Hi, the regional education authority is putting out a tender for a robotics kit for its schools, and I'd like us to bid. It's a walking robot on sixteen legs that pupils of ten and up build from toy bricks and then drive from a phone. Plan for 5,000 kits a year. It has to go together with the 8 mm bricks the schools already own: studs 4.8 mm across and 1.7 high, bricks 9.6 high, plates 3.2, pin holes 4.9, cross axles 4.8 across with 1.8 mm arms, and module 1 gears. Classes will build it by hand and take it apart again about thirty times.

Built up, it has to fit a shelf space 270 mm wide, 210 long and 90 high, and weigh no more than 450 g. On a classroom floor it should do at least 0.1 m/s and turn on the spot. It mustn't tip or stall on a 10 degree ramp, and it needs 20 mm of room under the body for cables and mat edges. They want it to glide, not hobble, so no more than 3 mm of rise and fall. One charge should last half an hour of walking. The schools charge everything from 5 V micro-USB leads. They'd also like to plug in two more motors or lamps later.

The tender calls for EN 71 and EN IEC 62115. Children mustn't get at the cells without a tool. The robot has to stop when it loses the phone, and it needs a button on it that stops it too.

---

**What sixteen feet have to carry**

At about 400 g the robot weighs 3.9 N, so each side carries about 2 N. That load often rests on a single foot, and the outermost foot is the worst one. A child can also hold a foot while the motor pulls. These two cases load the cranks hardest.

**Legs and cranks**

1. **Each leg is a long foot on two cranks.** A foot on a single crank needs a rocker to keep it from tilting, which means sixteen extra links. I hang each foot by two uprights from two crankshafts 96 mm apart that turn alike, so the sole stays level. At its lowest, every foot reaches past the middle of the body, so one foot a side can carry it.

2. **Eight phases, 16 mm throw.** With the legs of a side 45° apart, the body rises and falls by 16 × (1 − cos 22.5°) = 1.2 mm. Four phases would give 4.7 mm. One turn covers 8 × 2 × 16 × sin 22.5° = 98 mm, or 0.147 m/s at 90 rpm. An 8 mm throw would give only 0.07 m/s.

3. **Two interleaved sets a side.** If all eight legs shared two crankshafts, each would need 8 mm for itself and 8 mm for webs. The robot would be about 336 mm wide. I use four crankshafts a side, 48 mm apart, and the legs alternate between the two pairs. One pair's webs fill the space beside the other pair's legs. The outermost leg comes to 116 mm from the middle.

4. **Uprights of 28 mm.** Each foot but the outermost passes under a crankshaft of the other set. A 12 mm head and a 16 mm joiner keep a raised foot 28 − 16 − 3.7 = 8.3 mm below that shaft's webs. Without the joiner they collide. A 24 mm throw would leave 0.3 mm.

5. **Webs set 90°, gears set 45°.** Cross axles only fit in quarter turns, so L-shaped webs step the legs of one shaft by 90°. The second set is meshed three teeth of 24 further on, which is 45°.

**Driving four crankshafts from one motor**

6. **A row of seven wheels a side.** The feet could couple the two shafts of a set, but only through long, springy cranks, and the two sets need linking anyway. Seven 24-tooth wheels of module 1 stand 24 mm apart, exactly three studs. Every second one carries a crankshaft.

7. **Torque.** Take the whole weight on one side, on a 10° ramp.
   - Lifting needs 3.9 N × 16 mm × sin 32.5° = 34 N mm.
   - The overhang multiplies the load on the rails to 3.9 × (6 + 5) = 43 N. At a friction of 0.3 on a 2.4 mm radius that adds 31 N mm.
   - The need is therefore 65 N mm. A size 130 motor at 9 V, through two planetary stages (19:1) and an 8-tooth pinion (3:1), gives about 100 N mm at 90 rpm and 280 stalled. The board limits each motor to 0.4 A, which holds a stall to 280 × 0.4/0.85 = 132 N mm.

8. **Motors across the rails.** Two 48 mm gearmotors don't fit end to end between the gear rows. They lie across the inner rails 48 mm apart, facing opposite ways, behind the battery box. Separate motors let the sides run against each other to turn. A pinion stalled without the current limit would push upward with 280/12 × tan 20° = 8.5 N and also try to roll the motor over, so its outer bearing stands on a six-stud foot.

**Cranks that hang from the body**

9. **No outer bearing.** An outer rail would stiffen the cranks. It would also need bridges round the moving feet, and it would have to be threaded onto four shafts at once. I let the cranks overhang, so pupils can build and repair each bank from the body outward. The price:
   - Walking puts about 1.5 N of an outermost foot on one shaft. That pulls the outer rail up with 1.5 × 96/16 = 9 N. A foot held at one end, with the motor at its 0.4 A limit, makes that 17.5 × 0.4/0.85 × 96/16 = 49 N. The rear shaft's brick has eight studs, which at about 2 N each hold only 16 N, so bearings beyond the feet must share that load.
   - The rails are two brick courses with staggered joints. Ribs in the lower bricks keep their walls tight on the studs.
   - The shafts bow by an estimated 2 mm at the middle legs and 5 mm at the outermost. That is more than the brief's 3 mm, so the next model needs the outer rail.

10. **Fits for small hands.** Every cross hole but the motor's grips two arm tips by 0.06 mm and clears the rest, so its wall can spring. With axle and hole each held to ±0.02 mm, the fit is always 0.02 to 0.10 mm tight. Cheaper moulds that hold ±0.04 mm would need a grip of 0.1 mm, and the tightest fits, at 0.18 mm, would take about 75 N, which is hard for a child. Now they take at most 75 × 0.10/0.18 = 42 N. Feet stand as close as 0.6 mm apart, and their edges are bevelled so that swaying feet slide past each other.

**Power and stopping**

11. **One closed battery box.** It holds a 3.7 V, 1.2 Ah pack and a board with radio, 9 V converter and charger. Two screws enter from the sole, so the box must come off the robot before anyone can open it. There are four ports, two for the walking motors and two spare. The button holds the controller in reset, which shuts off the drives whatever the firmware does. Loss of the radio link shuts them off too.

12. **Leads.** Each motor has a flat four-core lead. It runs down into the well between the rails and up to a plug that seats one way only.

**Making**

- Bricks, webs, legs, cases: ABS, injection moulded. One kit alone takes 32 joiners, 160,000 a year, and the grips need repeatable sizes.
- Axles, pins, wheels, ring, sun, carriers: moulded acetal, for dry or greased running.
- Pinion and planets: moulded PA6, to run against acetal. No gate lies on a tooth.
- Plug contacts: stamped phosphor bronze, nickel-plated.
- Board: FR4, assembled.
- Bought: motors, cell pack, pin headers, button, USB socket, pack connector, light pipes, screws, tape, shield and pad.

**Assembly**

1. Lay the base plates and press on the lower rail course.
2. Push the axles through the inner holed bricks, add the wheels in time, then the outer bricks. Press each gear row down.
3. Seat the closed battery box and add the tie plates.
4. Press the left motor into mesh, lay and plug in both leads, then press down the right motor, which bridges them.
5. Build each bank outward: webs, crank pins, leg, webs again. The outermost legs snap on. Outer rails and guards will go on last.
6. Run it lifted. To service a leg, strip its bank from the outside.

**Check against the brief**

- Shelf space: open until the outer rails and guards called for below are drawn. Without them it is 240 × 183 × 80 mm with the legs swept. They may add at most 270 − 240 = 30 mm of width, 210 − 183 = 27 mm of length and 90 − 80 = 10 mm of height.
- Mass: open until they are weighed, by estimate about 400 g without them. They may add at most 450 − 400 = 50 g.
- Speed: met on paper, 0.147 m/s against 0.1 m/s.
- Turning on the spot: to be tested, because the feet must skid.
- Ramp: to be tested. Battery and motors shift the balance about 4 mm forward. That leaves about 17 mm of foot ahead of it at a height of about 50 mm, or 19°.
- Room under the body: met, 32 mm against 20 mm, and about 27 mm with the outermost cranks bowed.
- Rise and fall: missed. The geometry gives 1.2 mm, but the outermost cranks bow by about 5 mm. Each side needs an outer rail with crank bearings after all, to keep the bow under 3 − 1.2 = 1.8 mm; its width, mass and bridges have to be worked out.
- Half an hour: met on paper. 4.4 Wh against 9 V × 0.7 A / 0.85 = 7.4 W gives 36 minutes.
- Brick fit: met as drawn, with studs 4.8 × 1.7 mm, bricks 9.6, plates 3.2, pin holes 4.9, axles 4.8 with 1.8 mm arms and gears of module 1. The grip on the schools' own bricks is to be tested.
- Micro-USB: met, a 5 V micro-USB B socket opens through the lid.
- Cells out of reach without a tool: met, two screws hold the box shut.
- Two more motors or lamps: partly met. Two ports are free, but the converter can't run four motors at their working load. It must give 1.4 A, and pack, fuse and pack connector must stand the 9 × 1.4 / 0.85 / 3.3 = 4.5 A that it then draws from nearly empty cells at 3.3 V. Still to be worked out are a connector for that current that fits between the cells and the screw post, and how the closed box sheds the converter's 9 × 1.4 × (1/0.85 − 1) = 2.2 W.
- Stop by button and on loss of link: provided, to be tested.
- Building by hand, thirty rebuilds: to be tested. The tightest axle fits may need about 42 N. If that is too much for pupils of ten, the moulds must hold a closer band, so that the grip can shrink.
- EN 71 and EN IEC 62115: to be tested, with fingers near the cranks the first concern. Guards on the outer rails must keep fingers out of the cranks. The outer rails, their guards and the stronger supply for four motors aren't in the model below yet, and it can't go out without the rails and guards.
- 5,000 a year: suits moulding; tooling not costed.

Weak spots I accept, except where I call for a change:
- There is no clutch. At the full stall current, an outermost foot held against the motor would put 8.75 N on each shaft. 8.75 × 76 / 7.0 mm³ = 95 MPa, and acetal yields at about 65. Held at one end, the foot would put all 17.5 N on one shaft, which makes 190 MPa. That is why the board limits each motor to 0.4 A. The limit alone still leaves 190 × 0.4/0.85 = 89 MPa, so the outer rails must bear the shafts' far ends: over a span of about 84 mm that makes at most 17.5 × 0.4/0.85 × 84/4 / 7.0 = 25 MPa. Turning has to be tested at that limit.
- The converter gives 1.15 A. That feeds two stalled motors at once, which the limit holds to 2 × 0.4 = 0.8 A, but not four working ones if both spare ports drive motors too (4 × 0.35 = 1.4 A).
- Without encoders, the two sides drift in phase.
- Axles run dry in ABS and will wear it. Whether the holes last thirty builds, with half an hour's walk after each, is still open; if they don't, they need PA6 liners, because acetal runs badly on acetal.
- The motors are held by studs alone.

design.py (build123d, millimetres) builds the pieces and their assembly, and ends with product, the parts list, where each made piece names the folder of its shop programs. Its other words: bodies: what moves as one, the first standing still; joins: how the copies of a body hold; joints: a tree, each at 0 in the pose drawn; flexible: thin and springy; loops: pins that close a linkage; couples: gears, screws, belts and cables; cables: drawn only; order: each copy with the way it comes from, and how far; show: about six seconds of the product at work; yearly: how many are made in a year; spec: the ratings, loads, sizes and flows of such a product; drives: what moves each axis; balances: it walks, flies, swims or balances; tolerances: datums, sizes and fits that matter, by piece. Part 1 of 2:

FILE: design.py
"""Sixteen-legged walker built of moulded bricks, beams and cross axles.

Each side has a gearmotor, a row of seven wheels and four overhung crankshafts. A leg is a long foot on two
uprights, which two crankshafts carry round a circle without tilting. Eight legs a side run 45 degrees apart.
"""

import math
from collections import defaultdict

from build123d import *


# ---- Standard faces of the 8 mm brick system
MODULE, PLAY = 8, 0.2
PLATE_H, BRICK_H, ROOF = 3.2, 9.6, 1.2
STUD_D, STUD_H = 4.8, 1.7
STUD_BORE, TUBE_BORE = 2.9, 4.6  # 3.2 and 4.8 would leave walls too thin to fill
HOLE_D, COUNTERBORE_D, COUNTERBORE_H, HOLE_Z = 4.9, 6.2, 0.8, 5.8
AXLE_D, AXLE_ARM = 4.8, 1.8
AXLE_END_ROOM = 0.3  # each end stands this far inside its module, clear of what passes the gate's stub
BEAM_W, BEAM_T, WEB_T = 7.4, 7.8, 3.9
STUD_GRIP, TUBE_GRIP = 0.1, 0.02  # interference between studs and the walls, which spring, and the tubes, which hardly do
BRICK_RIB_T = 0.9  # ties the walls of a tall brick to each post, so that they keep their grip on the studs
GRIP, GRIP_BAND = 0.06, 0.02  # interference across two arms of a cross axle, and the band of axle and hole: always 0.02 to 0.10 tight
TIP_PLAY, FLANK_PLAY, TIP_FILLET = 0.2, 0.04, 0.2  # the rest of a cross hole is clear, so that its wall can spring oval
LONG_JAW_PLAY = 0.2  # beside the gripped arms in joiner, leg head and bush, whose flanks close as the wall springs oval
LONG_TIP_PLAY = 0.4  # over the free tips in joiner and leg head, so that a thumb pushes an axle in
WEB_RELIEF, RELIEF_FILLET, WHEEL_RELIEF = (1.6, 4), 0.6, (1.2, 6)  # slots that turn the stiff walls of these holes into springs
LEAD_IN, AXLE_LEAD_IN, FINE_LEAD_IN = 0.3, 0.4, 0.2
STOP_H = 0.7  # the head of a crankshaft's axle, in the inner rail's counterbore
GATE_WELL_D, GATE_WELL_H = 1.2, 0.3  # gears are gated on a face, in a well that takes the stub
DRAFT, CORE_DRAFT = 0.5, 0.7
SLOPE, CORE_SLOPE = math.tan(math.radians(DRAFT)), math.tan(math.radians(CORE_DRAFT))
SOCKET_H = PLATE_H - ROOF
TUBE_D = MODULE * math.sqrt(2) - STUD_D + TUBE_GRIP
POST_D = MODULE - STUD_D + TUBE_GRIP

# ---- Pins, bushes and legs
PIN_BORE, PIN_FLANGE_D, PIN_FLANGE_H = 3.0, 6.0, 0.6
BARB_D, BARB_W, BARB_Z = 5.3, 2.4, 7.25
BARB_LEAD, BARB_BACK = 25, 40  # ramps: a pin goes in with about 12 N and pulls out with about 20
PIN_SLIT_W, PIN_SLIT_Z = 1.2, 1.2
FRICTION_D = 5.0  # the split journal of a friction pin
BUSH_D, BUSH_RIM, BUSH_WAIST, HALF_BUSH_WAIST = 7.2, 0.8, 6.8, 6.0
SHANK_D, SHANK_RIB = 7.2, 3.8
HEAD_L, JOINER_L = 12, 16
FOOT_HOLES = 13
FOOT_WALL, FOOT_SLEEVE, FOOT_POCKET_H = 1.2, 1.0, 3.0
FOOT_EASE = (0.3, 1.0)  # width and height of the bevels on which swaying feet slide past each other
LEG_L = HEAD_L + JOINER_L + BEAM_T

# ---- Gear row, module 1
PRESSURE_ANGLE = 20
WHEEL_TEETH, WHEEL_TIP_R, WHEEL_ROOT_R = 24, 12.8, 10.8
PINION_TEETH, PINION_TIP_R, PINION_ROOT_R = 8, 4.9, 3.0
TOOTH_W, TOOTH_THINNING, WHEEL_BOSS_D = 3.8, 0.1, 7.0
WHEEL_GATES, PINION_GATE = (45, 225), 45  # degrees round the hub
HUB_GATE_R = 2.5
WHEEL_PITCH = WHEEL_TEETH
PINION_RISE = (WHEEL_TEETH + PINION_TEETH) / 2

# ---- Layout
BODY_STUDS, BODY_LENGTH_STUDS = 10, 20
RAIL_X, WHEEL_X = (20, 36), 28
WHEEL_Y = [WHEEL_PITCH * k for k in range(-3, 4)]  # crankshafts on the even places, idlers between
THROW, PHASE_STEP = 16, 45  # the crankshafts are drawn straight; the body's weight bows them 2 mm at the middle legs and 5 at the outermost
LEG_X = [52, 60, 68, 80, 88, 96, 108, 116]
OUTERMOST = (6, 7)  # these legs snap onto pins; the others are shut in between webs
SIDES = {"right": 1, "left": -1}
FIRST_PIN = {"right": 141, "left": 146}  # degrees up from straight ahead
MOTOR_WHEEL = {"right": 3, "left": 5}  # the idler under each pinion
SUPPORT_STUDS = 6  # the foot of a pinion support holds even a motor stalled without its current limit, with 2 N a stud
TIE_Y = (28, 68, 76)  # plates across the inner rails
SHAFT_Z = LEG_L - THROW * math.sin(math.radians(FIRST_PIN["right"] + 3 * PHASE_STEP))
DECK_Z = SHAFT_Z - HOLE_Z - BRICK_H
RAIL_TOP_Z = DECK_Z + 2 * BRICK_H
MOTOR_Z = SHAFT_Z + PINION_RISE
MOTOR_RISE = PINION_RISE + HOLE_Z - BRICK_H
FRONT_Y = -BODY_LENGTH_STUDS * MODULE / 2

# ---- Gearmotor: x runs from the middle toward the nose
MOTOR_END, MOTOR_R, MOTOR_FLAT = 23.9, 11.8, 11.3
SOLE_W = 2 * MODULE - PLAY
SEAM_X, NOSE_WALL_X, NOSE_STEP_X, NOSE_RIM_X = 5.5, 15.9, 17, 22.5
NOSE_FACET, NOSE_CHEEK_Z = 10.7, -4.4
CASE_BEVEL, CASE_SKIRT = (3.4, 4), 2.2
TONGUE = [(SEAM_X - 1, 5), (8.6, 5), (13.8, 2)]
WINDOW_X, WINDOW_Y = (0.5, 3), (4.8, 7.4)
CASE_BORE_R, NOSE_BORE_R, CASE_FLOOR_Z = 10.35, 9.2, -9.1
NOSE_CORING = [(-5.7, -9.9), (5.7, -9.9)]
TAB_R, TAB_BARB_R, TAB_W, TAB_ROOT_X, TAB_SLIT = 10.25, 10.7, 5, 10.5, 1  # two latch arms, 9.8 long
CROSSBAR_W, CROSSBAR_L, CROSSBAR_Z = 11.4, 3.5, 8.1  # the upper arm's head, clear of the can when bent
LATCH_PLAY, TAB_ROOM = 0.2, 0.35
CAN_D, CAN_FLATS, CAN_L, CAN_X = 20, 15, 25, 4.7  # size 130 motor
CAN_BOSS, CAN_TAIL, SHAFT_D, SHAFT_FLAT = (6, 1.6), (10, 2), 2, 1.5
ARMATURE, MAGNET_BORE = (12.6, 10), 13.2
FINE_MODULE, SUN_TEETH, PLANET_TEETH, RING_TEETH = 0.4, 11, 13, 37
FINE_THINNING, PLANET_W, END_FLOAT, RUNNING_PLAY = 0.05, 2.8, 0.2, 0.2
RING_R, RING_TIP_R, RING_KEY = 9.15, 7.15, (10, 2)
PLANET_PIN_D, SPIGOT_D, CARRIER_T, OUTPUT_T, OUTPUT_D = 2, 1.6, 1.2, 1.8, 7.8
OUTPUT_GRIP = 0.05  # the output's socket is stiff beside its plate and grips less; the pinion keeps the axle in
SUN_PLAY, SUN_GATE_R = 0.04, 1.3  # the sun floats on its D shaft
PLANET_WELL_R, PLANET_GATE_R = 2, 1.65
STUB_ROOM = 0.5  # at the gates of the output carrier's rim and the ring's key
ORBIT = FINE_MODULE * (SUN_TEETH + PLANET_TEETH) / 2
STAGE_RATIO = 1 + RING_TEETH / SUN_TEETH
STAGE_X = CAN_X + CAN_BOSS[1] + END_FLOAT
STAGE_PITCH = PLANET_W + CARRIER_T + 2 * END_FLOAT
RING_SEAT_X = STAGE_X + STAGE_PITCH + PLANET_W + END_FLOAT
CASE_BACK_X = CAN_X - CAN_L - CAN_TAIL[1] - 0.1
CORE_D, LEAD_Z, TERMINAL_X = 1.4, 9, -18.5
LEAD_LOOP = {"right": (23, 10.1, 26.6), "left": (24.6, 9.9, 28.3)}  # the crest and the reach of the curl behind each motor
LEAD_SLOT_W = 4 * CORE_D + 0.6

# ---- Battery box and plugs: z runs from the sole
BOX_STUDS, BOX_SEAM_Z, BOX_H, BOX_WALL = (4, 8), 2 * BRICK_H, 3 * BRICK_H, 1.3
BOX_Y = FRONT_Y + BOX_STUDS[1] * MODULE / 2
GATE_MARK_Z, GATE_MARK_D, GATE_MARK_H = (15.2, 22.8), 2, 0.2
PORTS = [(x, y) for y in (24, -24) for x in (-MODULE, MODULE)]
PORT_BAR_Y, PLUG_H = (0.4, 4.6), 2 * PLATE_H  # the contact bar lies behind two studs, on the side of the lead
CONTACT_PITCH, HEADER_H, PIN_W, PIN_L = 2.54, 2.5, 0.64, 6  # 2.54 mm pin header
PIN_RAMP = (0.5, 0.8)
CONTACT_Y, GROOVE_W, GROOVE_L = 0.9, 1.6, 1.0  # the face that a leaf wipes, and the grooves that guard it
LEAF_T, LEAF_W, LEAF_R, LEAF_KNEE_Z, LEAF_FLARE = 0.3, 1.2, 0.6, 1.0, (45, 0.35)
LEAF_BEND = 0.5  # a pin bends its leaf aside so far, with 0.7 N
TAIL_W, TAIL_Z, RIDGE_T = 1.68, (3.7, 6.6), 1.0  # the solder tail bites into the sides of its window and lies on a ridge, which leaves the leaf free
TAIL_SHOULDER = 0.3  # one behind each edge of the tail, so that the contact cannot rock off its pin
PLUG_LEAD_Z, KEY_WALL = 4.4, 1.2
COVER_Y, COVER_Z, LEAD_SQUEEZE, LEDGE = 1.9, 1.9, 0.1, 1.0
BOW_Y = CONTACT_Y + LEAF_BEND + LEAF_R
TAIL_Y, BOW_Z = BOW_Y + LEAF_R, PLUG_H + STUD_H - LEAF_T - LEAF_R
BOARD, BOARD_T, BOARD_Z, BOARD_CORNER = (28, 60), 1.6, 20.4, 1.5
SCREWS, SCREW_SEAT_Z, SCREW_HOLE_D, PILOT_D, BOSS_D = [(0, -24), (0, 24)], 17.5, 2.4, 1.7, 4.6
SCREW_WELL_D = 4.4
PACK, PACK_Y, TAPE_T, RIB_Y, RIB_T = (25, 35, 14), 2.5, 0.5, (-10, 15), 1.0
SHIELD_T, PAD = 0.25, (20, 30, 3)  # fish paper and soft foam on the cells, which may swell by 1.6
USB_AT, USB_SHELL, USB_WINDOW = (7.5, 9), (7.5, 2.5, 6.4), (8.6, 3.8)  # micro-USB B socket; its legs, the only ones over the cells, are cropped to 0.8 below the board
BUTTON_AT, BUTTON_D, BUTTON_H = (8.3, 0), 3.5, 8
LAMPS, PIPE_D, PIPE_L, PIPE_GRIP = [(-10.5, 8.8), (-10.5, 13.8)], 3, 5.5, 0.05  # light pipes, shut in between the lid and their chip LEDs
PACK_PLUG_AT, PACK_PLUG_PITCH, PACK_PLUG = (7.7, -19.1), 2, (11.9, 4.5, 8)  # JST PH, five ways

LOW = (Align.CENTER, Align.CENTER, Align.MIN)


# ---------------------------------------------------------------- sketches
def span(studs):
    """Outside length of a piece of so many modules."""
    return studs * MODULE - PLAY


def socket_span(studs):
    """Between the walls that grip a row of studs."""
    return (studs - 1) * MODULE + STUD_D - STUD_GRIP


def polar(radius, degrees):
    return radius * math.cos(math.radians(degrees)), radius * math.sin(math.radians(degrees))


def cross(across, arm):
    with BuildSketch() as section:
        Rectangle(2 * across, arm)
        Rectangle(arm, 2 * across)
        Circle(across / 2, mode=Mode.INTERSECT)
    return section.sketch


def cross_hole(grip=GRIP, jaw_play=FLANK_PLAY, tip_play=TIP_PLAY):
    """Grips the tips of the two arms along x; the flanks carry the torque."""
    with BuildSketch() as jaws:
        Rectangle(2 * AXLE_D, AXLE_ARM + jaw_play)
        Circle((AXLE_D - grip) / 2, mode=Mode.INTERSECT)
    with BuildSketch() as section:
        Rectangle(AXLE_ARM + FLANK_PLAY, 2 * AXLE_D)
        Circle((AXLE_D + tip_play) / 2, mode=Mode.INTERSECT)
        fillet(section.vertices(), TIP_FILLET)
        add(jaws.sketch)
    return section.sketch


def mouths(*faces):
    """The edges of the holes in these faces."""
    return [edge for face in faces for wire in face.inner_wires() for edge in wire.edges()]


def ends(part):
    """The lowest face and the highest."""
    faces = part.faces().filter_by(Plane.XY).sort_by(Axis.Z)
    return faces[0], faces[-1]


def fluted():
    """Section of an upright: a round bar with four flutes."""
    with BuildSketch() as section:
        add(cross(SHANK_D, SHANK_RIB))
        fillet(section.vertices().sort_by_distance((0, 0, 0))[:4], 0.8)
    return section.sketch


def grippers(nx, ny):
    """The tubes, or under a single row the posts, that stand between studs."""
    with BuildSketch() as section:
        with GridLocations(MODULE, MODULE, max(nx - 1, 1), max(ny - 1, 1)):
            Circle((TUBE_D if min(nx, ny) > 1 else POST_D) / 2)
            if min(nx, ny) > 1:
                Circle(TUBE_BORE / 2, mode=Mode.SUBTRACT)
    return section.sketch


def stud_socket(nx, ny):
    with BuildSketch() as section:
        Rectangle(socket_span(nx), socket_span(ny))
        add(grippers(nx, ny), mode=Mode.SUBTRACT)
    return section.sketch


def contact_row():
    return GridLocations(CONTACT_PITCH, 0, 4, 1)


def port():
    """Two studs, and behind them the contact bar."""
    with BuildSketch() as section:
        with Locations((0, sum(PORT_BAR_Y) / 2)):
            RectangleRounded(MODULE + STUD_D, PORT_BAR_Y[1] - PORT_BAR_Y[0], 0.6)
        with Locations((0, -MODULE / 2)), GridLocations(MODULE, 0, 2, 1):
            Circle(STUD_D / 2)
    return section.sketch


def grooves(y0, y1, width=GROOVE_W):
    """One for each contact of a port."""
    with BuildSketch() as section:
        with Locations((0, (y0 + y1) / 2)), contact_row():
            Rectangle(width, y1 - y0)
    return section.sketch


def toothed(module, teeth, tip, root, thinning):
    """Involute teeth, the first on +x."""
    pitch = module * teeth / 2
    base = pitch * math.cos(math.radians(PRESSURE_ANGLE))

    def involute(radius):
        angle = math.acos(min(base / radius, 1))
        return math.tan(angle) - angle

    def flank(radius, hand, k):
        half = (math.pi * module / 2 - thinning) / (2 * pitch) + involute(pitch) - involute(radius)
        return polar(radius, 360 * k / teeth + hand * math.degrees(half))

    start = max(base, root)
    radii = (start, (start + tip) / 2, tip)
    with BuildSketch() as section:
        with BuildLine():
            for k in range(teeth):
                for hand in (-1, 1):
                    ThreePointArc(*(flank(r, hand, k) for r in radii))
                    if root < base:
                        Line(flank(root, hand, k), flank(base, hand, k))
                Line(flank(tip, -1, k), flank(tip, 1, k))
                Line(flank(root, 1, k), flank(root, -1, k + 1))
        make_face()
    return section.sketch


def fine_gear(teeth, width):
    """A gear of the reducer on z = 0; the ends of its teeth are chamfered, to slide into mesh."""
    pitch = FINE_MODULE * teeth / 2
    tip = pitch + 0.8 * FINE_MODULE
    with BuildPart() as gear:
        Cylinder(tip + 0.05, width, align=LOW)
        chamfer(gear.edges().filter_by(GeomType.CIRCLE), LEAD_IN + 0.05)
        extrude(toothed(FINE_MODULE, teeth, tip, pitch - FINE_MODULE, FINE_THINNING), amount=width, mode=Mode.INTERSECT)
    return gear.part


def gate_well():
    """Cutter for the well round a pin gate, below z = 0."""
    with BuildPart() as well:
        with Locations((0, 0, -GATE_WELL_H)):
            Cone(GATE_WELL_D / 2 - 0.1, GATE_WELL_D / 2, GATE_WELL_H, align=LOW)
    return well.part


def pin_hole(length, slope=CORE_SLOPE):
    """Cutter for a pin hole with a counterbore at each end, along z about the origin."""
    with BuildPart() as cutter:
        with Locations(Plane.XY, -Plane.XY):
            if slope:
                Cone(HOLE_D / 2, HOLE_D / 2 + length / 2 * slope, length / 2, align=LOW)
            else:
                Cylinder(HOLE_D / 2, length / 2, align=LOW)
            with Locations((0, 0, length / 2 - COUNTERBORE_H)):
                Cone(COUNTERBORE_D / 2 - 2 * COUNTERBORE_H * CORE_SLOPE, COUNTERBORE_D / 2, 2 * COUNTERBORE_H, align=LOW)
    return cutter.part


# ---------------------------------------------------------------- bricks and plates
def studded(nx, ny, height):
    with BuildPart() as brick:
        with BuildSketch():
            Rectangle(span(nx), span(ny))
        extrude(amount=height, taper=DRAFT)
        extrude(stud_socket(nx, ny), amount=SOCKET_H, mode=Mode.SUBTRACT)
        if height > PLATE_H:
            with BuildSketch(Plane.XY.offset(SOCKET_H)):
                Rectangle(socket_span(nx), socket_span(ny))
            extrude(amount=height - PLATE_H, taper=DRAFT, mode=Mode.SUBTRACT)
            with Locations((0, 0, SOCKET_H)), GridLocations(MODULE, MODULE, 1, ny - 1):
                Cone(POST_D / 2, POST_D / 2 + (height - PLATE_H) * SLOPE, height - PLATE_H, align=LOW)
            with BuildSketch(Plane.XY.offset(SOCKET_H)):
                with GridLocations(MODULE, MODULE, 1, ny - 1):
                    Rectangle(socket_span(nx) + ROOF, BRICK_RIB_T)
            extrude(amount=height - PLATE_H, taper=-DRAFT)
        with Locations((0, 0, height)), GridLocations(MODULE, MODULE, nx, ny):
            Cylinder(STUD_D / 2, STUD_H, align=LOW)
        chamfer(brick.edges().group_by(Axis.Z)[-1], LEAD_IN)
    return brick.part


def make_base_plate_6x10():
    return studded(BODY_STUDS, 6, PLATE_H)


def make_base_plate_4x10():
    return studded(BODY_STUDS, 4, PLATE_H)


def make_tie_plate():
    return studded(6, 1, PLATE_H)


def make_rail_brick():
    return studded(1, BODY_LENGTH_STUDS // 2, BRICK_H)


def holed_brick(studs):
    room_h, sleeve_r, stud_bore_h = 4.6, 3.5, 3
    with BuildPart() as brick:
        with BuildSketch():
            Rectangle(span(1), span(studs))
        extrude(amount=BRICK_H, taper=DRAFT)
        with BuildSketch(Plane.XY.offset(SOCKET_H)):
            Rectangle(socket_span(1), socket_span(studs))
        extrude(amount=room_h - SOCKET_H, taper=CORE_DRAFT, mode=Mode.SUBTRACT)
        with BuildSketch(Plane.YZ):
            with Locations((0, HOLE_Z)), GridLocations(MODULE, 0, studs - 1, 1):
                Circle(sleeve_r)
        extrude(amount=socket_span(1) / 2 + 0.5, both=True)
        extrude(stud_socket(1, studs), amount=SOCKET_H, mode=Mode.SUBTRACT)
        with Locations((0, 0, SOCKET_H)), GridLocations(MODULE, MODULE, 1, studs - 1):
            Cone(POST_D / 2, POST_D / 2 + SOCKET_H * CORE_SLOPE, SOCKET_H, align=LOW)
        with Locations(*[Location((0, (k - studs / 2) * MODULE, HOLE_Z), (0, 90, 0)) for k in range(1, studs)]):
            add(pin_hole(span(1)), mode=Mode.SUBTRACT)
        with Locations((0, 0, BRICK_H)), GridLocations(MODULE, MODULE, 1, studs):
            Cylinder(STUD_D / 2, STUD_H, align=LOW)
        chamfer(brick.edges().group_by(Axis.Z)[-1], LEAD_IN)
        with Locations((0, 0, BRICK_H + STUD_H - stud_bore_h)), GridLocations(MODULE, MODULE, 1, studs):
            Cone(STUD_BORE / 2 - stud_bore_h * CORE_SLOPE, STUD_BORE / 2, stud_bore_h, align=LOW, mode=Mode.SUBTRACT)
    return brick.part


def make_holed_brick_1x12():
    return holed_brick(12)


def make_holed_brick_1x8():
    return holed_brick(8)


def gable(half_length, eave_z, radius):
    """Side of the pinion support: upright ends, and two slopes that meet in an arc round the eye."""
    eave_y = half_length - eave_z * SLOPE
    reach = math.hypot(eave_y, MOTOR_RISE - eave_z)
    y, rise = polar(radius, math.degrees(math.acos(radius / reach) - math.atan2(MOTOR_RISE - eave_z, eave_y)))
    with BuildSketch(Plane.YZ) as side:
        with BuildLine():
            Polyline((-y, MOTOR_RISE + rise), (-eave_y, eave_z), (-half_length, 0), (half_length, 0), (eave_y, eave_z), (y, MOTOR_RISE + rise))
            ThreePointArc((y, MOTOR_RISE + rise), (0, MOTOR_RISE + radius), (-y, MOTOR_RISE + rise))
        make_face()
    return side.sketch


def make_pinion_support():
    with BuildPart() as room:
        with BuildSketch(Plane.XY.offset(SOCKET_H)):
            Rectangle(socket_span(1), socket_span(SUPPORT_STUDS))
        extrude(amount=MOTOR_RISE, taper=DRAFT)
        extrude(gable(socket_span(SUPPORT_STUDS) / 2 + 0.1, SOCKET_H + 0.4, BEAM_W / 2 - ROOF - 0.1), amount=BEAM_T, both=True, mode=Mode.INTERSECT)
        # A sleeve round the hole, and between each two studs a post with a rib from wall to wall
        with BuildSketch(Plane.YZ):
            with Locations((0, MOTOR_RISE)):
                Circle(BEAM_W / 2)
        extrude(amount=BEAM_T, both=True, mode=Mode.SUBTRACT)
        with Locations((0, 0, SOCKET_H)), GridLocations(0, MODULE, 1, SUPPORT_STUDS - 1):
            Cone(POST_D / 2, POST_D / 2 + MOTOR_RISE * SLOPE, MOTOR_RISE, align=LOW, mode=Mode.SUBTRACT)
        with BuildSketch(Plane.XY.offset(SOCKET_H)):
            with GridLocations(0, MODULE, 1, SUPPORT_STUDS - 1):
                Rectangle(BEAM_T, RIB_T)
        extrude(amount=MOTOR_RISE, taper=-DRAFT, mode=Mode.SUBTRACT)
        with Locations((0, 0, MOTOR_RISE - 0.5)):
            Box(BEAM_T, span(SUPPORT_STUDS), BEAM_W, align=LOW, mode=Mode.SUBTRACT)
    with BuildPart() as support:
        extrude(gable(span(SUPPORT_STUDS) / 2, PLATE_H, BEAM_W / 2), amount=BEAM_T / 2, both=True)
        add(room.part, mode=Mode.SUBTRACT)
        extrude(stud_socket(1, SUPPORT_STUDS), amount=SOCKET_H, mode=Mode.SUBTRACT)
        with Locations(Location((0, 0, MOTOR_RISE), (0, 90, 0))):
            add(pin_hole(BEAM_T), mode=Mode.SUBTRACT)
    return support.part


# ---------------------------------------------------------------- gears, axles, pins and bushes, along z
def make_wheel():
    with BuildPart() as wheel:
        with BuildSketch():
            Circle(MODULE / 2)
            with GridLocations(MODULE, MODULE, 2, 2):
                Circle(WHEEL_BOSS_D / 2)
            add(cross_hole(-TIP_PLAY / 2), mode=Mode.SUBTRACT)
        extrude(amount=BEAM_T / 2, both=True)
        chamfer(mouths(*ends(wheel)), LEAD_IN)
        # The hub grips its axle only as far as the teeth are wide
        with BuildSketch():
            add(toothed(1, WHEEL_TEETH, WHEEL_TIP_R, WHEEL_ROOT_R, TOOTH_THINNING))
            add(cross_hole(), mode=Mode.SUBTRACT)
        extrude(amount=TOOTH_W / 2, both=True)
        with BuildSketch():
            SlotOverall(2 * WHEEL_RELIEF[1], WHEEL_RELIEF[0], rotation=90)
            with GridLocations(MODULE, MODULE, 2, 2):
                Circle(HOLE_D / 2)
        extrude(amount=BEAM_T / 2, both=True, mode=Mode.SUBTRACT)
        with Locations(*[(*polar(HUB_GATE_R, angle), BEAM_T / 2) for angle in WHEEL_GATES]):
            add(gate_well(), mode=Mode.SUBTRACT)
    return wheel.part


def make_pinion():
    with BuildPart() as pinion:
        extrude(toothed(1, PINION_TEETH, PINION_TIP_R, PINION_ROOT_R, TOOTH_THINNING), amount=BEAM_T / 2, both=True)
        with BuildSketch(Plane.XY.offset(TOOTH_W / 2), Plane.XY.offset(-BEAM_T / 2)):
            Circle(PINION_TIP_R + 1)
            Circle(BEAM_W / 2, mode=Mode.SUBTRACT)
        extrude(amount=(BEAM_T - TOOTH_W) / 2, mode=Mode.SUBTRACT)
        extrude(cross_hole(), amount=BEAM_T / 2, both=True, mode=Mode.SUBTRACT)
        chamfer(mouths(*ends(pinion)), FINE_LEAD_IN)
        with Locations((*polar(HUB_GATE_R, PINION_GATE), BEAM_T / 2)):
            add(gate_well(), mode=Mode.SUBTRACT)
    return pinion.part


def axle(modules, stop=False):
    """Tips and flanks are chamfered at the ends; a stop is a head on the lower end."""
    with BuildPart() as rod:
        extrude(cross(AXLE_D, AXLE_ARM), amount=modules * MODULE / 2 - AXLE_END_ROOM, both=True)
        chamfer([edge for face in ends(rod) for edge in face.edges()], AXLE_LEAD_IN)
        if stop:
            with Locations((0, 0, -span(modules) / 2)):
                Cylinder(PIN_FLANGE_D / 2, STOP_H, align=LOW)
    return rod.part


def make_axle_2():
    return axle(2)


def make_axle_3():
    return axle(3)


def make_axle_4():
    return axle(4, stop=True)


def make_axle_5():
    return axle(5, stop=True)


def snap_end(journal_d):
    """Flange on z = 0, a split journal, and two prongs whose barbs have a ramp each way."""
    crest, lead, back = BARB_D / 2, math.tan(math.radians(BARB_LEAD)), math.tan(math.radians(BARB_BACK))
    foot_z, nose_z = BARB_Z - (crest - AXLE_D / 2) / back, BARB_Z + (crest - HOLE_D / 2) / lead
    with BuildPart() as journal:
        Cylinder(journal_d / 2, BEAM_T, align=LOW)
        chamfer(journal.edges().sort_by(Axis.Z)[-1], AXLE_LEAD_IN)
    with BuildPart() as pin:
        with BuildSketch(Plane.XZ):
            Polygon((0, foot_z), (AXLE_D / 2, foot_z), (crest, BARB_Z), (HOLE_D / 2, nose_z), (HOLE_D / 2 - FINE_LEAD_IN, BEAM_T), (0, BEAM_T), align=None)
        revolve(axis=Axis.Z)
        Box(BARB_D + 1, BARB_W, BEAM_T, align=LOW, mode=Mode.INTERSECT)
        add(journal.part)
        Cylinder(PIN_FLANGE_D / 2, PIN_FLANGE_H, align=LOW)
        with Locations((0, 0, PIN_SLIT_Z)):
            Box(PIN_SLIT_W, BARB_D, BEAM_T, align=LOW, mode=Mode.SUBTRACT)
    return pin.part


def make_axle_pin():
    with BuildPart() as pin:
        extrude(cross(AXLE_D, AXLE_ARM), amount=-span(2) / 2)
        chamfer(ends(pin)[0].edges(), AXLE_LEAD_IN)
        add(snap_end(AXLE_D))
        with Locations((0, 0, 1)):
            Cylinder(PIN_BORE / 2, BEAM_T, align=LOW, mode=Mode.SUBTRACT)
    return pin.part


def make_half_pin():
    """A friction pin with a stud for its head."""
    with BuildPart() as pin:
        add(snap_end(FRICTION_D))
        with Locations((0, 0, -STUD_H)):
            Cylinder(STUD_D / 2, STUD_H, align=LOW)
        Cylinder(PIN_BORE / 2, 2 * MODULE, mode=Mode.SUBTRACT)
    return pin.part


def bush(length, waist_d, jaw_play=FLANK_PLAY):
    """Two round rims, and a waist that rises to them in quarter rounds."""
    rim, waist, end = BUSH_D / 2, waist_d / 2, length / 2
    with BuildPart() as collar:
        with BuildSketch(Plane.XZ) as section:
            Rectangle(rim, length, align=(Align.MIN, Align.CENTER))
            fillet(section.vertices().group_by(Axis.X)[-1], 0.3)
            with Locations((waist + BUSH_RIM + 0.2, 0)):
                SlotOverall(2 * (end - BUSH_RIM), 2 * BUSH_RIM + 0.4, rotation=90, mode=Mode.SUBTRACT)
        revolve(axis=Axis.Z)
        extrude(cross_hole(GRIP, jaw_play), amount=length, both=True, mode=Mode.SUBTRACT)
        chamfer(mouths(*ends(collar)), LEAD_IN)
    return collar.part


def make_bush():
    return bush(BEAM_T, BUSH_WAIST, LONG_JAW_PLAY)


def make_half_bush():
    return bush(WEB_T, HALF_BUSH_WAIST)


# ---------------------------------------------------------------- crank webs and legs
def web(*arms):
    """A thin beam with its first hole on the origin, and an arm of one throw at each angle."""
    with BuildPart() as beam:
        with BuildSketch():
            for angle in arms:
                SlotCenterPoint(polar(THROW / 2, angle), polar(THROW, angle), BEAM_W)
        extrude(amount=WEB_T / 2, both=True)
        chamfer(beam.edges().filter_by(Plane.XY), 0.15)
        holes = [Rotation(0, 0, -90), *[Location(polar(THROW, angle), angle + 90) for angle in arms]]
        with BuildSketch():
            with Locations(*holes):
                add(cross_hole())
        extrude(amount=WEB_T, both=True, mode=Mode.SUBTRACT)
        chamfer(mouths(*ends(beam)), LEAD_IN)
        with BuildSketch():
            with Locations(*holes):
                RectangleRounded(*WEB_RELIEF, RELIEF_FILLET, align=(Align.CENTER, Align.MIN))
        extrude(amount=WEB_T, both=True, mode=Mode.SUBTRACT)
        with Locations(*[polar(THROW / 2, angle) for angle in arms]):
            add(pin_hole(WEB_T), mode=Mode.SUBTRACT)
    return beam.part


def make_straight_web():
    return web(0)


def make_corner_web():
    return web(0, 90)


def make_leg_head():
    """The eye lies along x, the shank points down. The bore has no draft, so that the leg sways little."""
    with BuildPart() as head:
        with BuildSketch(Plane.YZ):
            Circle(BEAM_W / 2)
        extrude(amount=BEAM_T / 2, both=True, taper=CORE_DRAFT)
        extrude(fluted(), amount=-HEAD_L)
        with Locations(Rotation(0, 90, 0)):
            add(pin_hole(BEAM_T, slope=0), mode=Mode.SUBTRACT)
        extrude(Plane.XY.offset(-HEAD_L) * cross_hole(GRIP, LONG_JAW_PLAY, LONG_TIP_PLAY), amount=MODULE + 0.1, mode=Mode.SUBTRACT)
        chamfer(mouths(ends(head)[0]), LEAD_IN)
    return head.part


def make_joiner():
    with BuildPart() as joiner:
        Cylinder(SHANK_D / 2, JOINER_L)
        chamfer(joiner.edges().filter_by(GeomType.CIRCLE), 0.2)
        extrude(fluted(), amount=JOINER_L, both=True, mode=Mode.INTERSECT)
        extrude(cross_hole(GRIP, LONG_JAW_PLAY, LONG_TIP_PLAY), amount=JOINER_L, both=True, mode=Mode.SUBTRACT)
        chamfer(mouths(*ends(joiner)), LEAD_IN)
    return joiner.part


def make_foot():
    """A beam along y with upright holes, cored out between them."""
    length = (FOOT_HOLES - 1) * MODULE
    with BuildPart() as foot:
        with BuildSketch():
            SlotCenterToCenter(length, BEAM_W, rotation=90)
        extrude(amount=BEAM_T / 2, both=True, taper=CORE_DRAFT)
        for way in (0, 1):
            face = ends(foot)[way]
            chamfer(face.edges(), *FOOT_EASE, reference=face)
        with GridLocations(0, MODULE, 1, FOOT_HOLES):
            add(pin_hole(BEAM_T), mode=Mode.SUBTRACT)
        with BuildPart(mode=Mode.SUBTRACT):
            with BuildSketch(Plane.XY.offset(BEAM_T / 2)):
                Rectangle(BEAM_W - 2 * FOOT_WALL, length)
            extrude(amount=-FOOT_POCKET_H, taper=CORE_DRAFT)
            sleeve_r, sleeve_h = HOLE_D / 2 + FOOT_SLEEVE, BEAM_T / 2 - COUNTERBORE_H
            with GridLocations(0, MODULE, 1, FOOT_HOLES):
                Cone(sleeve_r + sleeve_h * CORE_SLOPE, sleeve_r, sleeve_h, align=LOW, mode=Mode.SUBTRACT)
            mirror(about=Plane.XY)
    return foot.part


# ---------------------------------------------------------------- gearmotor
def along_x(x):
    return Plane.YZ.offset(x)


def drafted_bore(radius, floor_x, end_x):
    """A bore along x that has this radius at the motor's seam, and narrows toward its floor."""
    way = math.copysign(1, end_x - floor_x)
    small, length = radius - abs(SEAM_X - floor_x) * SLOPE, abs(end_x - floor_x)
    with BuildPart() as bore:
        with Locations(Plane((floor_x, 0, 0), x_dir=(0, 1, 0), z_dir=(way, 0, 0))):
            Cone(small, small + length * SLOPE, length, align=LOW)
    return bore.part


def motor_section(skirt=False):
    """The barrel on its sole; a skirt fills the corners between them."""
    waist = SOLE_W / 2 + (MOTOR_FLAT - 0.3 - SOLE_W / 2 if skirt else 0.2)
    with BuildSketch() as section:
        Circle(MOTOR_R)
        Polygon((-SOLE_W / 2, -MOTOR_RISE), (SOLE_W / 2, -MOTOR_RISE), (waist, -3.4), (-waist, -3.4), align=None)
    return section.sketch


def tongue(play=0.0):
    """Plan of the case's tongue, which lies in the top of the nose."""
    edge = [(x + play, y + play) for x, y in TONGUE]
    with BuildSketch() as plan:
        Polygon(*[(x, -y) for x, y in edge], *edge[::-1], align=None)
    return plan.sketch


def case_room(end_x):
    """What the case's long core forms: the bore, a floor over the stud sockets, and four ribs on the can's flats."""
    rib_y, rib_end = 4.2, -2
    rise = (rib_end - CASE_BACK_X) * SLOPE
    with BuildPart() as room:
        add(drafted_bore(CASE_BORE_R, CASE_BACK_X, end_x))
        with BuildSketch(Plane.XZ):
            Polygon((CASE_BACK_X, -MOTOR_R), (0, -MOTOR_R), (0, CASE_FLOOR_Z - 0.2), (CASE_BACK_X, CASE_FLOOR_Z + 0.05), align=None)
            Polygon((CASE_BACK_X, CAN_FLATS / 2 + 0.3), (CASE_BACK_X + CASE_BEVEL[0], MOTOR_R), (CASE_BACK_X, MOTOR_R), align=None)
        extrude(amount=MOTOR_R, both=True, mode=Mode.SUBTRACT)
        for y, up in ((y, up) for y in (-rib_y, rib_y) for up in (-1, 1)):
            for x, thick, z in ((CASE_BACK_X, 1.3, CAN_FLATS / 2), (rib_end, 0.9, CAN_FLATS / 2 + rise)):
                with BuildSketch(along_x(x)):
                    with Locations((y, up * (z + 2))):
                        Rectangle(thick, 4)
            loft(mode=Mode.SUBTRACT)
    return room.part


def make_motor_case():
    with BuildPart() as case:
        extrude(along_x(-MOTOR_END) * motor_section(), amount=MOTOR_END + TONGUE[-1][0])
        extrude(along_x(-MOTOR_END) * motor_section(skirt=True), amount=CASE_SKIRT)
        with BuildSketch():
            with Locations((-MOTOR_END, 0)):
                Rectangle(2 * MOTOR_END, 2 * MOTOR_FLAT, align=(Align.MIN, Align.CENTER))
        extrude(amount=MOTOR_RISE + 1, both=True, taper=DRAFT, mode=Mode.INTERSECT)
        with BuildSketch():
            with Locations((SEAM_X, 0)):
                Rectangle(MOTOR_END, 3 * MOTOR_R, align=(Align.MIN, Align.CENTER))
            add(tongue(), mode=Mode.SUBTRACT)
        extrude(amount=MOTOR_RISE, both=True, mode=Mode.SUBTRACT)
        with Locations((SEAM_X, 0, -MOTOR_RISE)):
            Box(MOTOR_END, 2 * MOTOR_R, MOTOR_RISE, align=(Align.MIN, Align.CENTER, Align.MIN), mode=Mode.SUBTRACT)
        with BuildSketch(Plane.XZ):
            Polygon((-MOTOR_END, MOTOR_R - CASE_BEVEL[1]), (CASE_BEVEL[0] - MOTOR_END, MOTOR_R), (-MOTOR_END, MOTOR_R), align=None)
        extrude(amount=MOTOR_R, both=True, mode=Mode.SUBTRACT)
        add(case_room(MOTOR_END), mode=Mode.SUBTRACT)
        extrude(Pos(-1.5 * MODULE, 0, -MOTOR_RISE) * stud_socket(3, 2), amount=SOCKET_H, mode=Mode.SUBTRACT)
        # Latch windows: two on top, one in the sole
        with BuildSketch():
            with Locations(*[(sum(WINDOW_X) / 2, hand * sum(WINDOW_Y) / 2) for hand in (-1, 1)]):
                Rectangle(WINDOW_X[1] - WINDOW_X[0], WINDOW_Y[1] - WINDOW_Y[0])
        extrude(amount=MOTOR_R, mode=Mode.SUBTRACT)
        with Locations((sum(WINDOW_X) / 2, 0, -MOTOR_RISE)):
            Box(WINDOW_X[1] - WINDOW_X[0], TAB_W + 2 * LATCH_PLAY, MOTOR_RISE, align=LOW, mode=Mode.SUBTRACT)
        # Way out for the lead
        with Locations((-MOTOR_END, 0, CAN_FLATS / 2 - 0.3)):
            Box(2 * CASE_BEVEL[0], LEAD_SLOT_W, MOTOR_R, align=LOW, mode=Mode.SUBTRACT)
    return case.part


def nose_room(end_x):
    """The seat of the ring housing, with two keyways, and coring in the corners of the sole."""
    with BuildPart() as room:
        add(drafted_bore(NOSE_BORE_R, RING_SEAT_X, end_x))
        with BuildSketch(along_x(RING_SEAT_X)):
            Circle(RING_TIP_R + 0.8)
        extrude(amount=NOSE_WALL_X - RING_SEAT_X, taper=CORE_DRAFT)
        with BuildSketch(along_x(SEAM_X)):
            Rectangle(2 * (RING_KEY[0] + STUB_ROOM), RING_KEY[1] + 0.1)
        extrude(amount=3)
        with BuildSketch(along_x(SEAM_X)):
            with Locations(*NOSE_CORING):
                Circle(1.2)
        extrude(amount=NOSE_WALL_X - SEAM_X - 0.5, taper=CORE_DRAFT)
    return room.part


def make_motor_nose():
    catch_x, tip_x = WINDOW_X[1] - LATCH_PLAY, WINDOW_X[0] + LATCH_PLAY
    barb_y = (WINDOW_Y[0] + 0.15, CROSSBAR_W / 2)
    with BuildPart() as tabs:
        with BuildSketch(Plane.XZ):
            Polygon((tip_x, 0), (catch_x, 0), (catch_x, TAB_BARB_R), (catch_x - 0.5, TAB_BARB_R), (tip_x, TAB_R - 0.1), align=None)
        revolve(axis=Axis.X)
        with BuildSketch(Plane.YZ):
            with Locations(*[(hand * sum(barb_y) / 2, CROSSBAR_Z) for hand in (-1, 1)]):
                Rectangle(barb_y[1] - barb_y[0], MOTOR_R, align=(Align.CENTER, Align.MIN))
            with Locations((0, -MOTOR_R)):
                Rectangle(TAB_W, MOTOR_R)
        extrude(amount=SEAM_X, mode=Mode.INTERSECT)
        with BuildSketch(along_x(tip_x)):
            with Locations((0, CROSSBAR_Z)):
                Rectangle(CROSSBAR_W, MOTOR_R, align=(Align.CENTER, Align.MIN))
            Circle(TAB_R, mode=Mode.INTERSECT)
        extrude(amount=CROSSBAR_L)
        with BuildSketch(along_x(tip_x)):
            Circle(TAB_R)
            Rectangle(TAB_W, 2 * MOTOR_R, mode=Mode.INTERSECT)
        extrude(amount=TAB_ROOT_X - tip_x)
    with BuildPart() as recess:
        extrude(tongue(0.1), amount=MOTOR_R)
        with Locations(Plane.YZ):
            Cylinder(TAB_R, 2 * MOTOR_END, mode=Mode.SUBTRACT)
    with BuildPart() as nose:
        extrude(along_x(SEAM_X) * motor_section(), amount=MOTOR_END - SEAM_X)
        # Cheeks under the side pin holes, and the facets between the holes
        with BuildSketch(Plane.XY.offset(NOSE_CHEEK_Z)):
            with Locations(*[((NOSE_WALL_X + NOSE_RIM_X) / 2 + 0.4, hand * (SOLE_W / 2 + 3.3)) for hand in (-1, 1)]):
                Rectangle(NOSE_RIM_X - NOSE_WALL_X - 0.8, 6)
        extrude(amount=-MOTOR_RISE, taper=-1, mode=Mode.SUBTRACT)
        for angle in (45, 135):
            with BuildSketch(Plane((0, 0, 0), x_dir=(1, 0, 0), z_dir=(0, *polar(1, angle + 90)))):
                Polygon((NOSE_STEP_X + 1, NOSE_FACET), (MOTOR_END, NOSE_FACET), (MOTOR_END, MOTOR_R + 0.2), (NOSE_STEP_X - 0.3, MOTOR_R + 0.2), align=None)
            extrude(amount=MOTOR_R, both=True, mode=Mode.SUBTRACT)
        add(recess.part, mode=Mode.SUBTRACT)
        # The latch arms stand free in a slot, under the tongue and in the sole
        Box(2 * TAB_ROOT_X, TAB_W + 2 * TAB_SLIT, 3 * MOTOR_R, mode=Mode.SUBTRACT)
        add(tabs.part)
        add(nose_room(0), mode=Mode.SUBTRACT)
        # Output bearing, three pin holes, and coring between them
        with BuildSketch(along_x(NOSE_WALL_X)):
            Circle((OUTPUT_D + RUNNING_PLAY) / 2)
        extrude(amount=MODULE, mode=Mode.SUBTRACT)
        with BuildSketch(along_x(MOTOR_END)):
            with PolarLocations(MODULE, 3, 0, 270):
                Circle(HOLE_D / 2)
        extrude(amount=ROOF - MODULE, mode=Mode.SUBTRACT)
        with BuildSketch(along_x(MOTOR_END)):
            with PolarLocations(MODULE, 3, 0, 270):
                Circle(COUNTERBORE_D / 2)
        extrude(amount=-COUNTERBORE_H, mode=Mode.SUBTRACT)
        with BuildSketch(along_x(MOTOR_END)):
            with PolarLocations(7.4, 2, 45, 180):
                Circle(1.7)
            with Locations((0, -7)):
                SlotOverall(13, 3.4)
        extrude(amount=ROOF - MODULE, taper=DRAFT, mode=Mode.SUBTRACT)
        extrude(Pos(RAIL_X[0], 0, -MOTOR_RISE) * stud_socket(1, 2), amount=SOCKET_H, mode=Mode.SUBTRACT)
    return nose.part


def make_ring_housing():
    """Along z from the can's face: a floor that pilots the can, and the ring gear of both stages."""
    length, pitch = RING_SEAT_X - CAN_X, FINE_MODULE * RING_TEETH / 2
    with BuildPart() as ring:
        Cone(RING_R, RING_R - length * CORE_SLOPE, length, align=LOW)
        # Two grooves, into which the latch arms bend
        Box(TAB_W + TAB_SLIT, 3 * RING_R, length, align=LOW, mode=Mode.SUBTRACT)
        groove_r = NOSE_BORE_R - TAB_ROOM
        Cone(groove_r, groove_r - length * CORE_SLOPE, length, align=LOW)
        with BuildSketch():
            Rectangle(2 * RING_KEY[0], RING_KEY[1])
        extrude(amount=3, taper=CORE_DRAFT)
        spaces = toothed(FINE_MODULE, RING_TEETH, pitch + 1.1 * FINE_MODULE, RING_TIP_R, -FINE_THINNING)
        extrude(Plane.XY.offset(CAN_BOSS[1]) * spaces, amount=length, mode=Mode.SUBTRACT)
        with Locations((0, 0, length - LEAD_IN - 0.1)):
            Cone(RING_TIP_R - 0.1, RING_TIP_R + LEAD_IN, LEAD_IN + 0.1, align=LOW, mode=Mode.SUBTRACT)
        Cylinder(CAN_BOSS[0] / 2 + 0.05, length, mode=Mode.SUBTRACT)
        chamfer(mouths(ends(ring)[0]), LEAD_IN)
    return ring.part


def shaft_end(play=0.0):
    """The motor's 2 mm D shaft."""
    with BuildSketch() as section:
        Circle((SHAFT_D + play) / 2)
        with Locations((SHAFT_FLAT - (SHAFT_D - play) / 2, 0)):
            Rectangle(SHAFT_D, SHAFT_D, align=(Align.MIN, Align.CENTER), mode=Mode.SUBTRACT)
    return section.sketch


def make_sun():
    """The flat drives it; it is shut in between the shaft's shoulder and the first carrier."""
    with BuildPart() as sun:
        add(fine_gear(SUN_TEETH, PLANET_W))
        extrude(shaft_end(SUN_PLAY), amount=PLANET_W, mode=Mode.SUBTRACT)
        chamfer(mouths(ends(sun)[0]), FINE_LEAD_IN)
        with Locations((SUN_GATE_R, 0, PLANET_W)):
            add(gate_well(), mode=Mode.SUBTRACT)
    return sun.part


def make_planet():
    """Alike on both faces: a ring-shaped well for the gate's stub, and a chamfered bore."""
    bore, middle = (PLANET_PIN_D + RUNNING_PLAY) / 2, PLANET_W / 2
    floor = middle - GATE_WELL_H
    half = [(0, middle), (PLANET_WELL_R, middle), (PLANET_WELL_R - 0.05, floor), (bore + FINE_LEAD_IN, floor), (bore, floor - FINE_LEAD_IN)]
    with BuildPart() as planet:
        add(fine_gear(PLANET_TEETH, PLANET_W))
        with BuildSketch(Plane.XZ):
            Polygon(*[(r, middle - z) for r, z in half], *[(r, middle + z) for r, z in half[::-1]], align=None)
        revolve(axis=Axis.Z, mode=Mode.SUBTRACT)
    return planet.part


def carrier_plate(thickness):
    """A disc on z = 0 with three planet pins below it."""
    with BuildPart() as plate:
        with Locations((0, 0, -PLANET_W)), PolarLocations(ORBIT, 3):
            Cylinder(PLANET_PIN_D / 2, PLANET_W, align=LOW)
        chamfer(plate.edges().group_by(Axis.Z)[0], LEAD_IN)
        Cylinder(RING_TIP_R - RUNNING_PLAY / 2, thickness, align=LOW)
    return plate.part


def make_planet_carrier():
    """Its spigot ends 0.8 short of the pinion's axle, which leaves room for the gate's stub."""
    with BuildPart() as carrier:
        add(carrier_plate(CARRIER_T))
        add(fine_gear(SUN_TEETH, CARRIER_T + PLANET_W + END_FLOAT))
        Cylinder(SPIGOT_D / 2, STAGE_PITCH + OUTPUT_T - END_FLOAT, align=LOW)
        chamfer(carrier.edges().group_by(Axis.Z)[-1], LEAD_IN)
    return carrier.part


def make_output_carrier():
    length, grip_l = MOTOR_END - 0.1 - RING_SEAT_X, MODULE / 2
    with BuildPart() as carrier:
        add(carrier_plate(OUTPUT_T))
        # A flat on the rim keeps the gate's stub off the ring's teeth
        with Locations((RUNNING_PLAY / 2 + STUB_ROOM - RING_TIP_R, 0, 0)):
            Box(1, 2 * RING_TIP_R, OUTPUT_T, align=(Align.MAX, Align.CENTER, Align.MIN), mode=Mode.SUBTRACT)
        Cone(OUTPUT_D / 2, OUTPUT_D / 2 - length * SLOPE, length, align=LOW)
        chamfer(carrier.edges().group_by(Axis.Z)[-1], LEAD_IN)
        # The socket grips in its inner half
        extrude(Plane.XY.offset(length) * cross_hole(-TIP_PLAY / 2), amount=grip_l - BEAM_T, mode=Mode.SUBTRACT)
        chamfer(mouths(ends(carrier)[1]), LEAD_IN)
        extrude(Plane.XY.offset(length + grip_l - BEAM_T) * cross_hole(OUTPUT_GRIP), amount=0.1 - grip_l, mode=Mode.SUBTRACT)
        Cylinder((SPIGOT_D + RUNNING_PLAY) / 2, length, align=LOW, mode=Mode.SUBTRACT)
    return carrier.part


def make_motor_can():
    """Bought, along x from its face: steel can, magnets, end cap with brushes, and the terminal block that clamps the lead."""
    with BuildPart() as can:
        with BuildSketch(Plane.YZ):
            Circle(CAN_D / 2)
            Rectangle(CAN_D, CAN_FLATS, mode=Mode.INTERSECT)
        extrude(amount=-CAN_L)
        for (diameter, length), x, way in ((CAN_BOSS, 0, 1), (CAN_TAIL, -CAN_L, -1)):
            with BuildSketch(along_x(x)):
                Circle(diameter / 2)
            extrude(amount=way * length)
        with Locations((TERMINAL_X - CAN_X + 1, 0, CAN_FLATS / 2)):
            Box(2, 4 * CORE_D, LEAD_Z + CORE_D / 2 - CAN_FLATS / 2 - 0.1, align=LOW)
        with BuildSketch(along_x(-1)):
            Circle(MAGNET_BORE / 2)
        extrude(amount=4 - CAN_L, mode=Mode.SUBTRACT)
        with BuildSketch(along_x(CAN_BOSS[1])):
            Circle(SHAFT_D / 2 + 0.02)
        extrude(amount=-CAN_L - CAN_BOSS[1] - 1, mode=Mode.SUBTRACT)
    return can.part


def make_motor_rotor():
    """Bought, along z from the can's face: D shaft, three-pole armature and commutator."""
    with BuildPart() as rotor:
        with Locations((0, 0, -CAN_L - 0.8)):
            Cylinder(SHAFT_D / 2, CAN_L + 0.8 + STAGE_X - CAN_X, align=LOW)
        extrude(Plane.XY.offset(STAGE_X - CAN_X) * shaft_end(), amount=PLANET_W - END_FLOAT)
        with BuildSketch(Plane.XY.offset(-4)):
            Circle(ARMATURE[0] / 2)
            with PolarLocations(ARMATURE[0] / 2, 3):
                Rectangle(4, 1.5, mode=Mode.SUBTRACT)
        extrude(amount=-ARMATURE[1])
        with Locations((0, 0, -6 - ARMATURE[1])):
            Cylinder(4.5, ARMATURE[1] + 4, align=LOW)
        with Locations((0, 0, 3.1 - CAN_L)):
            Cylinder(2, CAN_L - 4.2, align=LOW)
    return rotor.part


# ---------------------------------------------------------------- battery box and plugs
def gate_mark(z):
    """The shallow dish on the front face, with a pip in its middle."""
    face_y = abs(z - BOX_SEAM_Z) * SLOPE - span(BOX_STUDS[1]) / 2
    with BuildPart() as mark:
        with Locations(Plane((0, face_y + GATE_MARK_H, z), z_dir=(0, -1, 0))):
            Cone(GATE_MARK_D / 2 - GATE_MARK_H, GATE_MARK_D / 2 + GATE_MARK_H, 2 * GATE_MARK_H, align=LOW)
            Cone(GATE_MARK_D / 5, GATE_MARK_D / 10, GATE_MARK_H, align=LOW, mode=Mode.SUBTRACT)
    return mark.part


def box_outline(wall=0.0):
    with BuildSketch(Plane.XY.offset(BOX_SEAM_Z)) as outline:
        Rectangle(span(BOX_STUDS[0]) - 2 * wall, span(BOX_STUDS[1]) - 2 * wall)
    return outline.sketch

def make_box_base():
    with BuildPart() as base:
        extrude(box_outline(), amount=-BOX_SEAM_Z, taper=DRAFT)
        chamfer(base.edges().group_by(Axis.Z)[-1], 0.15)
        extrude(box_outline(BOX_WALL), amount=PLATE_H - BOX_SEAM_Z, taper=DRAFT, mode=Mode.SUBTRACT)
        # Ribs hold the cells, carry the board and locate the lid
        inner = span(BOX_STUDS[0]) / 2 - BOX_WALL
        for hand, y in ((hand, y) for hand in (-1, 1) for y in RIB_Y):
            for z, x0, x1, thick in ((PLATE_H, PACK[0] / 2 + 0.2, inner + 0.3, RIB_T + 0.35), (BOX_SEAM_Z, PACK[0] / 2 + 0.4, inner + 0.3, RIB_T)):
                with BuildSketch(Plane.XY.offset(z)):
                    with Locations((hand * (x0 + x1) / 2, y)):
                        Rectangle(x1 - x0, thick)
            loft()
            with Locations((hand * (PACK[0] / 2 + 0.4 + inner - 0.1) / 2, y, BOX_SEAM_Z)):
                Box(inner - 0.1 - PACK[0] / 2 - 0.4, RIB_T, BOARD_Z - BOX_SEAM_Z, align=LOW)
        extrude(stud_socket(*BOX_STUDS), amount=SOCKET_H, mode=Mode.SUBTRACT)
        with Locations(*[(x, y, PLATE_H) for x, y in SCREWS]):
            Cone(TUBE_D / 2 + 0.2, TUBE_D / 2, BOARD_Z - PLATE_H, align=LOW)
        with Locations(*SCREWS):
            Cone(SCREW_WELL_D / 2 + SCREW_SEAT_Z * CORE_SLOPE, SCREW_WELL_D / 2, SCREW_SEAT_Z, align=LOW, mode=Mode.SUBTRACT)
        with Locations(*[(x, y, SCREW_SEAT_Z) for x, y in SCREWS]):
            Cone(SCREW_HOLE_D / 2, SCREW_HOLE_D / 2 + 0.05, BOARD_Z - SCREW_SEAT_Z, align=LOW, mode=Mode.SUBTRACT)
        add(gate_mark(GATE_MARK_Z[0]), mode=Mode.SUBTRACT)
    return base.part


def make_box_lid():
    ceiling, board_top, pin_back = BOX_H - ROOF, BOARD_Z + BOARD_T, CONTACT_Y + PIN_W + 0.02
    with BuildPart() as lid:
        extrude(box_outline(), amount=BOX_H - BOX_SEAM_Z, taper=DRAFT)
        chamfer(lid.edges().filter_by(Plane.XY), 0.15)
        extrude(box_outline(BOX_WALL), amount=ceiling - BOX_SEAM_Z, taper=DRAFT, mode=Mode.SUBTRACT)
        with BuildSketch(Plane.XY.offset(BOX_H)):
            with Locations(*PORTS):
                add(port())
        extrude(amount=STUD_H)
        chamfer(lid.edges().group_by(Axis.Z)[-1], LEAD_IN)
        with Locations(*[(x, y, board_top) for x, y in SCREWS]):
            Cone(BOSS_D / 2, BOSS_D / 2 + 0.1, ceiling - board_top, align=LOW)
            Cylinder(PILOT_D / 2, ceiling - board_top, align=LOW, mode=Mode.SUBTRACT)
        with BuildSketch(Plane.XY.offset(ceiling)):
            with Locations(*PORTS):
                add(grooves(PORT_BAR_Y[0] - 0.2, pin_back))
            with Locations(USB_AT):
                RectangleRounded(*USB_WINDOW, 1)
            with Locations(BUTTON_AT):
                Circle(BUTTON_D / 2 + 0.3)
            with Locations(*LAMPS):
                Circle((PIPE_D - PIPE_GRIP) / 2)
        extrude(amount=ROOF + STUD_H, mode=Mode.SUBTRACT)
        # Each pin finds its groove on a ramp, and the bar backs it; behind that the bar is cored out
        for x, y in PORTS:
            with BuildSketch(Plane.YZ.offset(x)):
                Polygon((y + pin_back, ceiling), (y + pin_back + PIN_RAMP[0], ceiling), (y + pin_back, ceiling + PIN_RAMP[1]), align=None)
            extrude(amount=(3 * CONTACT_PITCH + GROOVE_W) / 2, both=True, mode=Mode.SUBTRACT)
        with BuildSketch(Plane.XY.offset(BOX_H)):
            with Locations(*PORTS):
                add(grooves(TAIL_Y, TAIL_Y + GROOVE_L))
        extrude(amount=STUD_H, mode=Mode.SUBTRACT)
        add(gate_mark(GATE_MARK_Z[1]), mode=Mode.SUBTRACT)
    return lid.part


def make_board():
    with BuildPart() as board:
        with BuildSketch():
            RectangleRounded(*BOARD, BOARD_CORNER)
            with Locations(*SCREWS):
                Circle(SCREW_HOLE_D / 2, mode=Mode.SUBTRACT)
        extrude(amount=BOARD_T)
    return board.part


def make_cell_pack():
    """Two pouch cells, one on the other."""
    with BuildPart() as pack:
        with BuildSketch(Plane.XZ):
            with Locations((0, PACK[2] / 4), (0, 3 * PACK[2] / 4)):
                RectangleRounded(PACK[0], PACK[2] / 2, 1.5)
        extrude(amount=PACK[1] / 2, both=True)
    return pack.part


def make_foam_tape():
    with BuildPart() as tape:
        Box(PACK[0] - 5, PACK[1] - 10, TAPE_T, align=LOW)
    return tape.part


def make_cell_shield():
    with BuildPart() as sheet:
        Box(*PACK[:2], SHIELD_T, align=LOW)
    return sheet.part


def make_cell_pad():
    """As it lies, squeezed between the shield and the board."""
    with BuildPart() as pad:
        Box(*PAD[:2], BOARD_Z - PLATE_H - TAPE_T - PACK[2] - SHIELD_T, align=LOW)
    return pad.part


def make_port_header():
    with BuildPart() as header:
        with contact_row():
            Box(PIN_W, PIN_W, HEADER_H + PIN_L, align=LOW)
        chamfer(header.edges().group_by(Axis.Z)[-1], FINE_LEAD_IN)
        Box(4 * CONTACT_PITCH, CONTACT_PITCH, HEADER_H, align=LOW)
    return header.part


def make_button():
    """6 mm surface-mount tactile switch; its stem stands 1.2 above the lid, for 0.25 of travel."""
    with BuildPart() as switch:
        Box(6, 6, 3.5, align=LOW)
        Cylinder(BUTTON_D / 2, BUTTON_H, align=LOW)
    return switch.part


def make_charging_socket():
    """Upright micro-USB B socket: a shell round the tongue."""
    with BuildPart() as socket:
        with BuildSketch():
            RectangleRounded(*USB_SHELL[:2], 0.6)
        extrude(amount=USB_SHELL[2])
        with BuildSketch(Plane.XY.offset(USB_SHELL[2])):
            RectangleRounded(6.9, 1.85, 0.3)
            Rectangle(5, 0.6, mode=Mode.SUBTRACT)
        extrude(amount=-3.5, mode=Mode.SUBTRACT)
    return socket.part


def make_pack_plug():
    """The keyed header under the board, with the pack's plug in it."""
    with BuildPart() as plug:
        with Locations((0, 0.55, -PACK_PLUG[2])):
            Box(*PACK_PLUG, align=LOW)
    return plug.part


def make_light_pipe():
    """Its lens lies on z = 0, flush with the lid, and its collar under the roof."""
    with BuildPart() as pipe:
        with Locations((0, 0, -PIPE_L)):
            Cylinder(PIPE_D / 2, PIPE_L, align=LOW)
        chamfer(pipe.edges().sort_by(Axis.Z)[-1], LEAD_IN)
        with Locations((0, 0, -2 * ROOF)):
            Cylinder(PIPE_D / 2 + 0.5, ROOF, align=LOW)
    return pipe.part


def make_box_screw():
    """Tapping screw 2.2 x 9.5."""
    with BuildPart() as screw:
        with BuildSketch(Plane.XZ):
            Polygon((0, -9.5), (0.2, -9.5), (1.1, -7.74), (1.1, 0), (2.1, 0), (2.1, 1.06), (1.4, 1.83), (0, 1.83), align=None)
        revolve(axis=Axis.Z)
    return screw.part


def lead_notch():
    with BuildPart() as notch:
        with BuildSketch():
            with Locations((0, MODULE)):
                Rectangle(LEAD_SLOT_W + 0.5, 5)
        extrude(amount=PLUG_LEAD_Z + (CORE_D - LEAD_SQUEEZE) / 2, taper=3)
    return notch.part
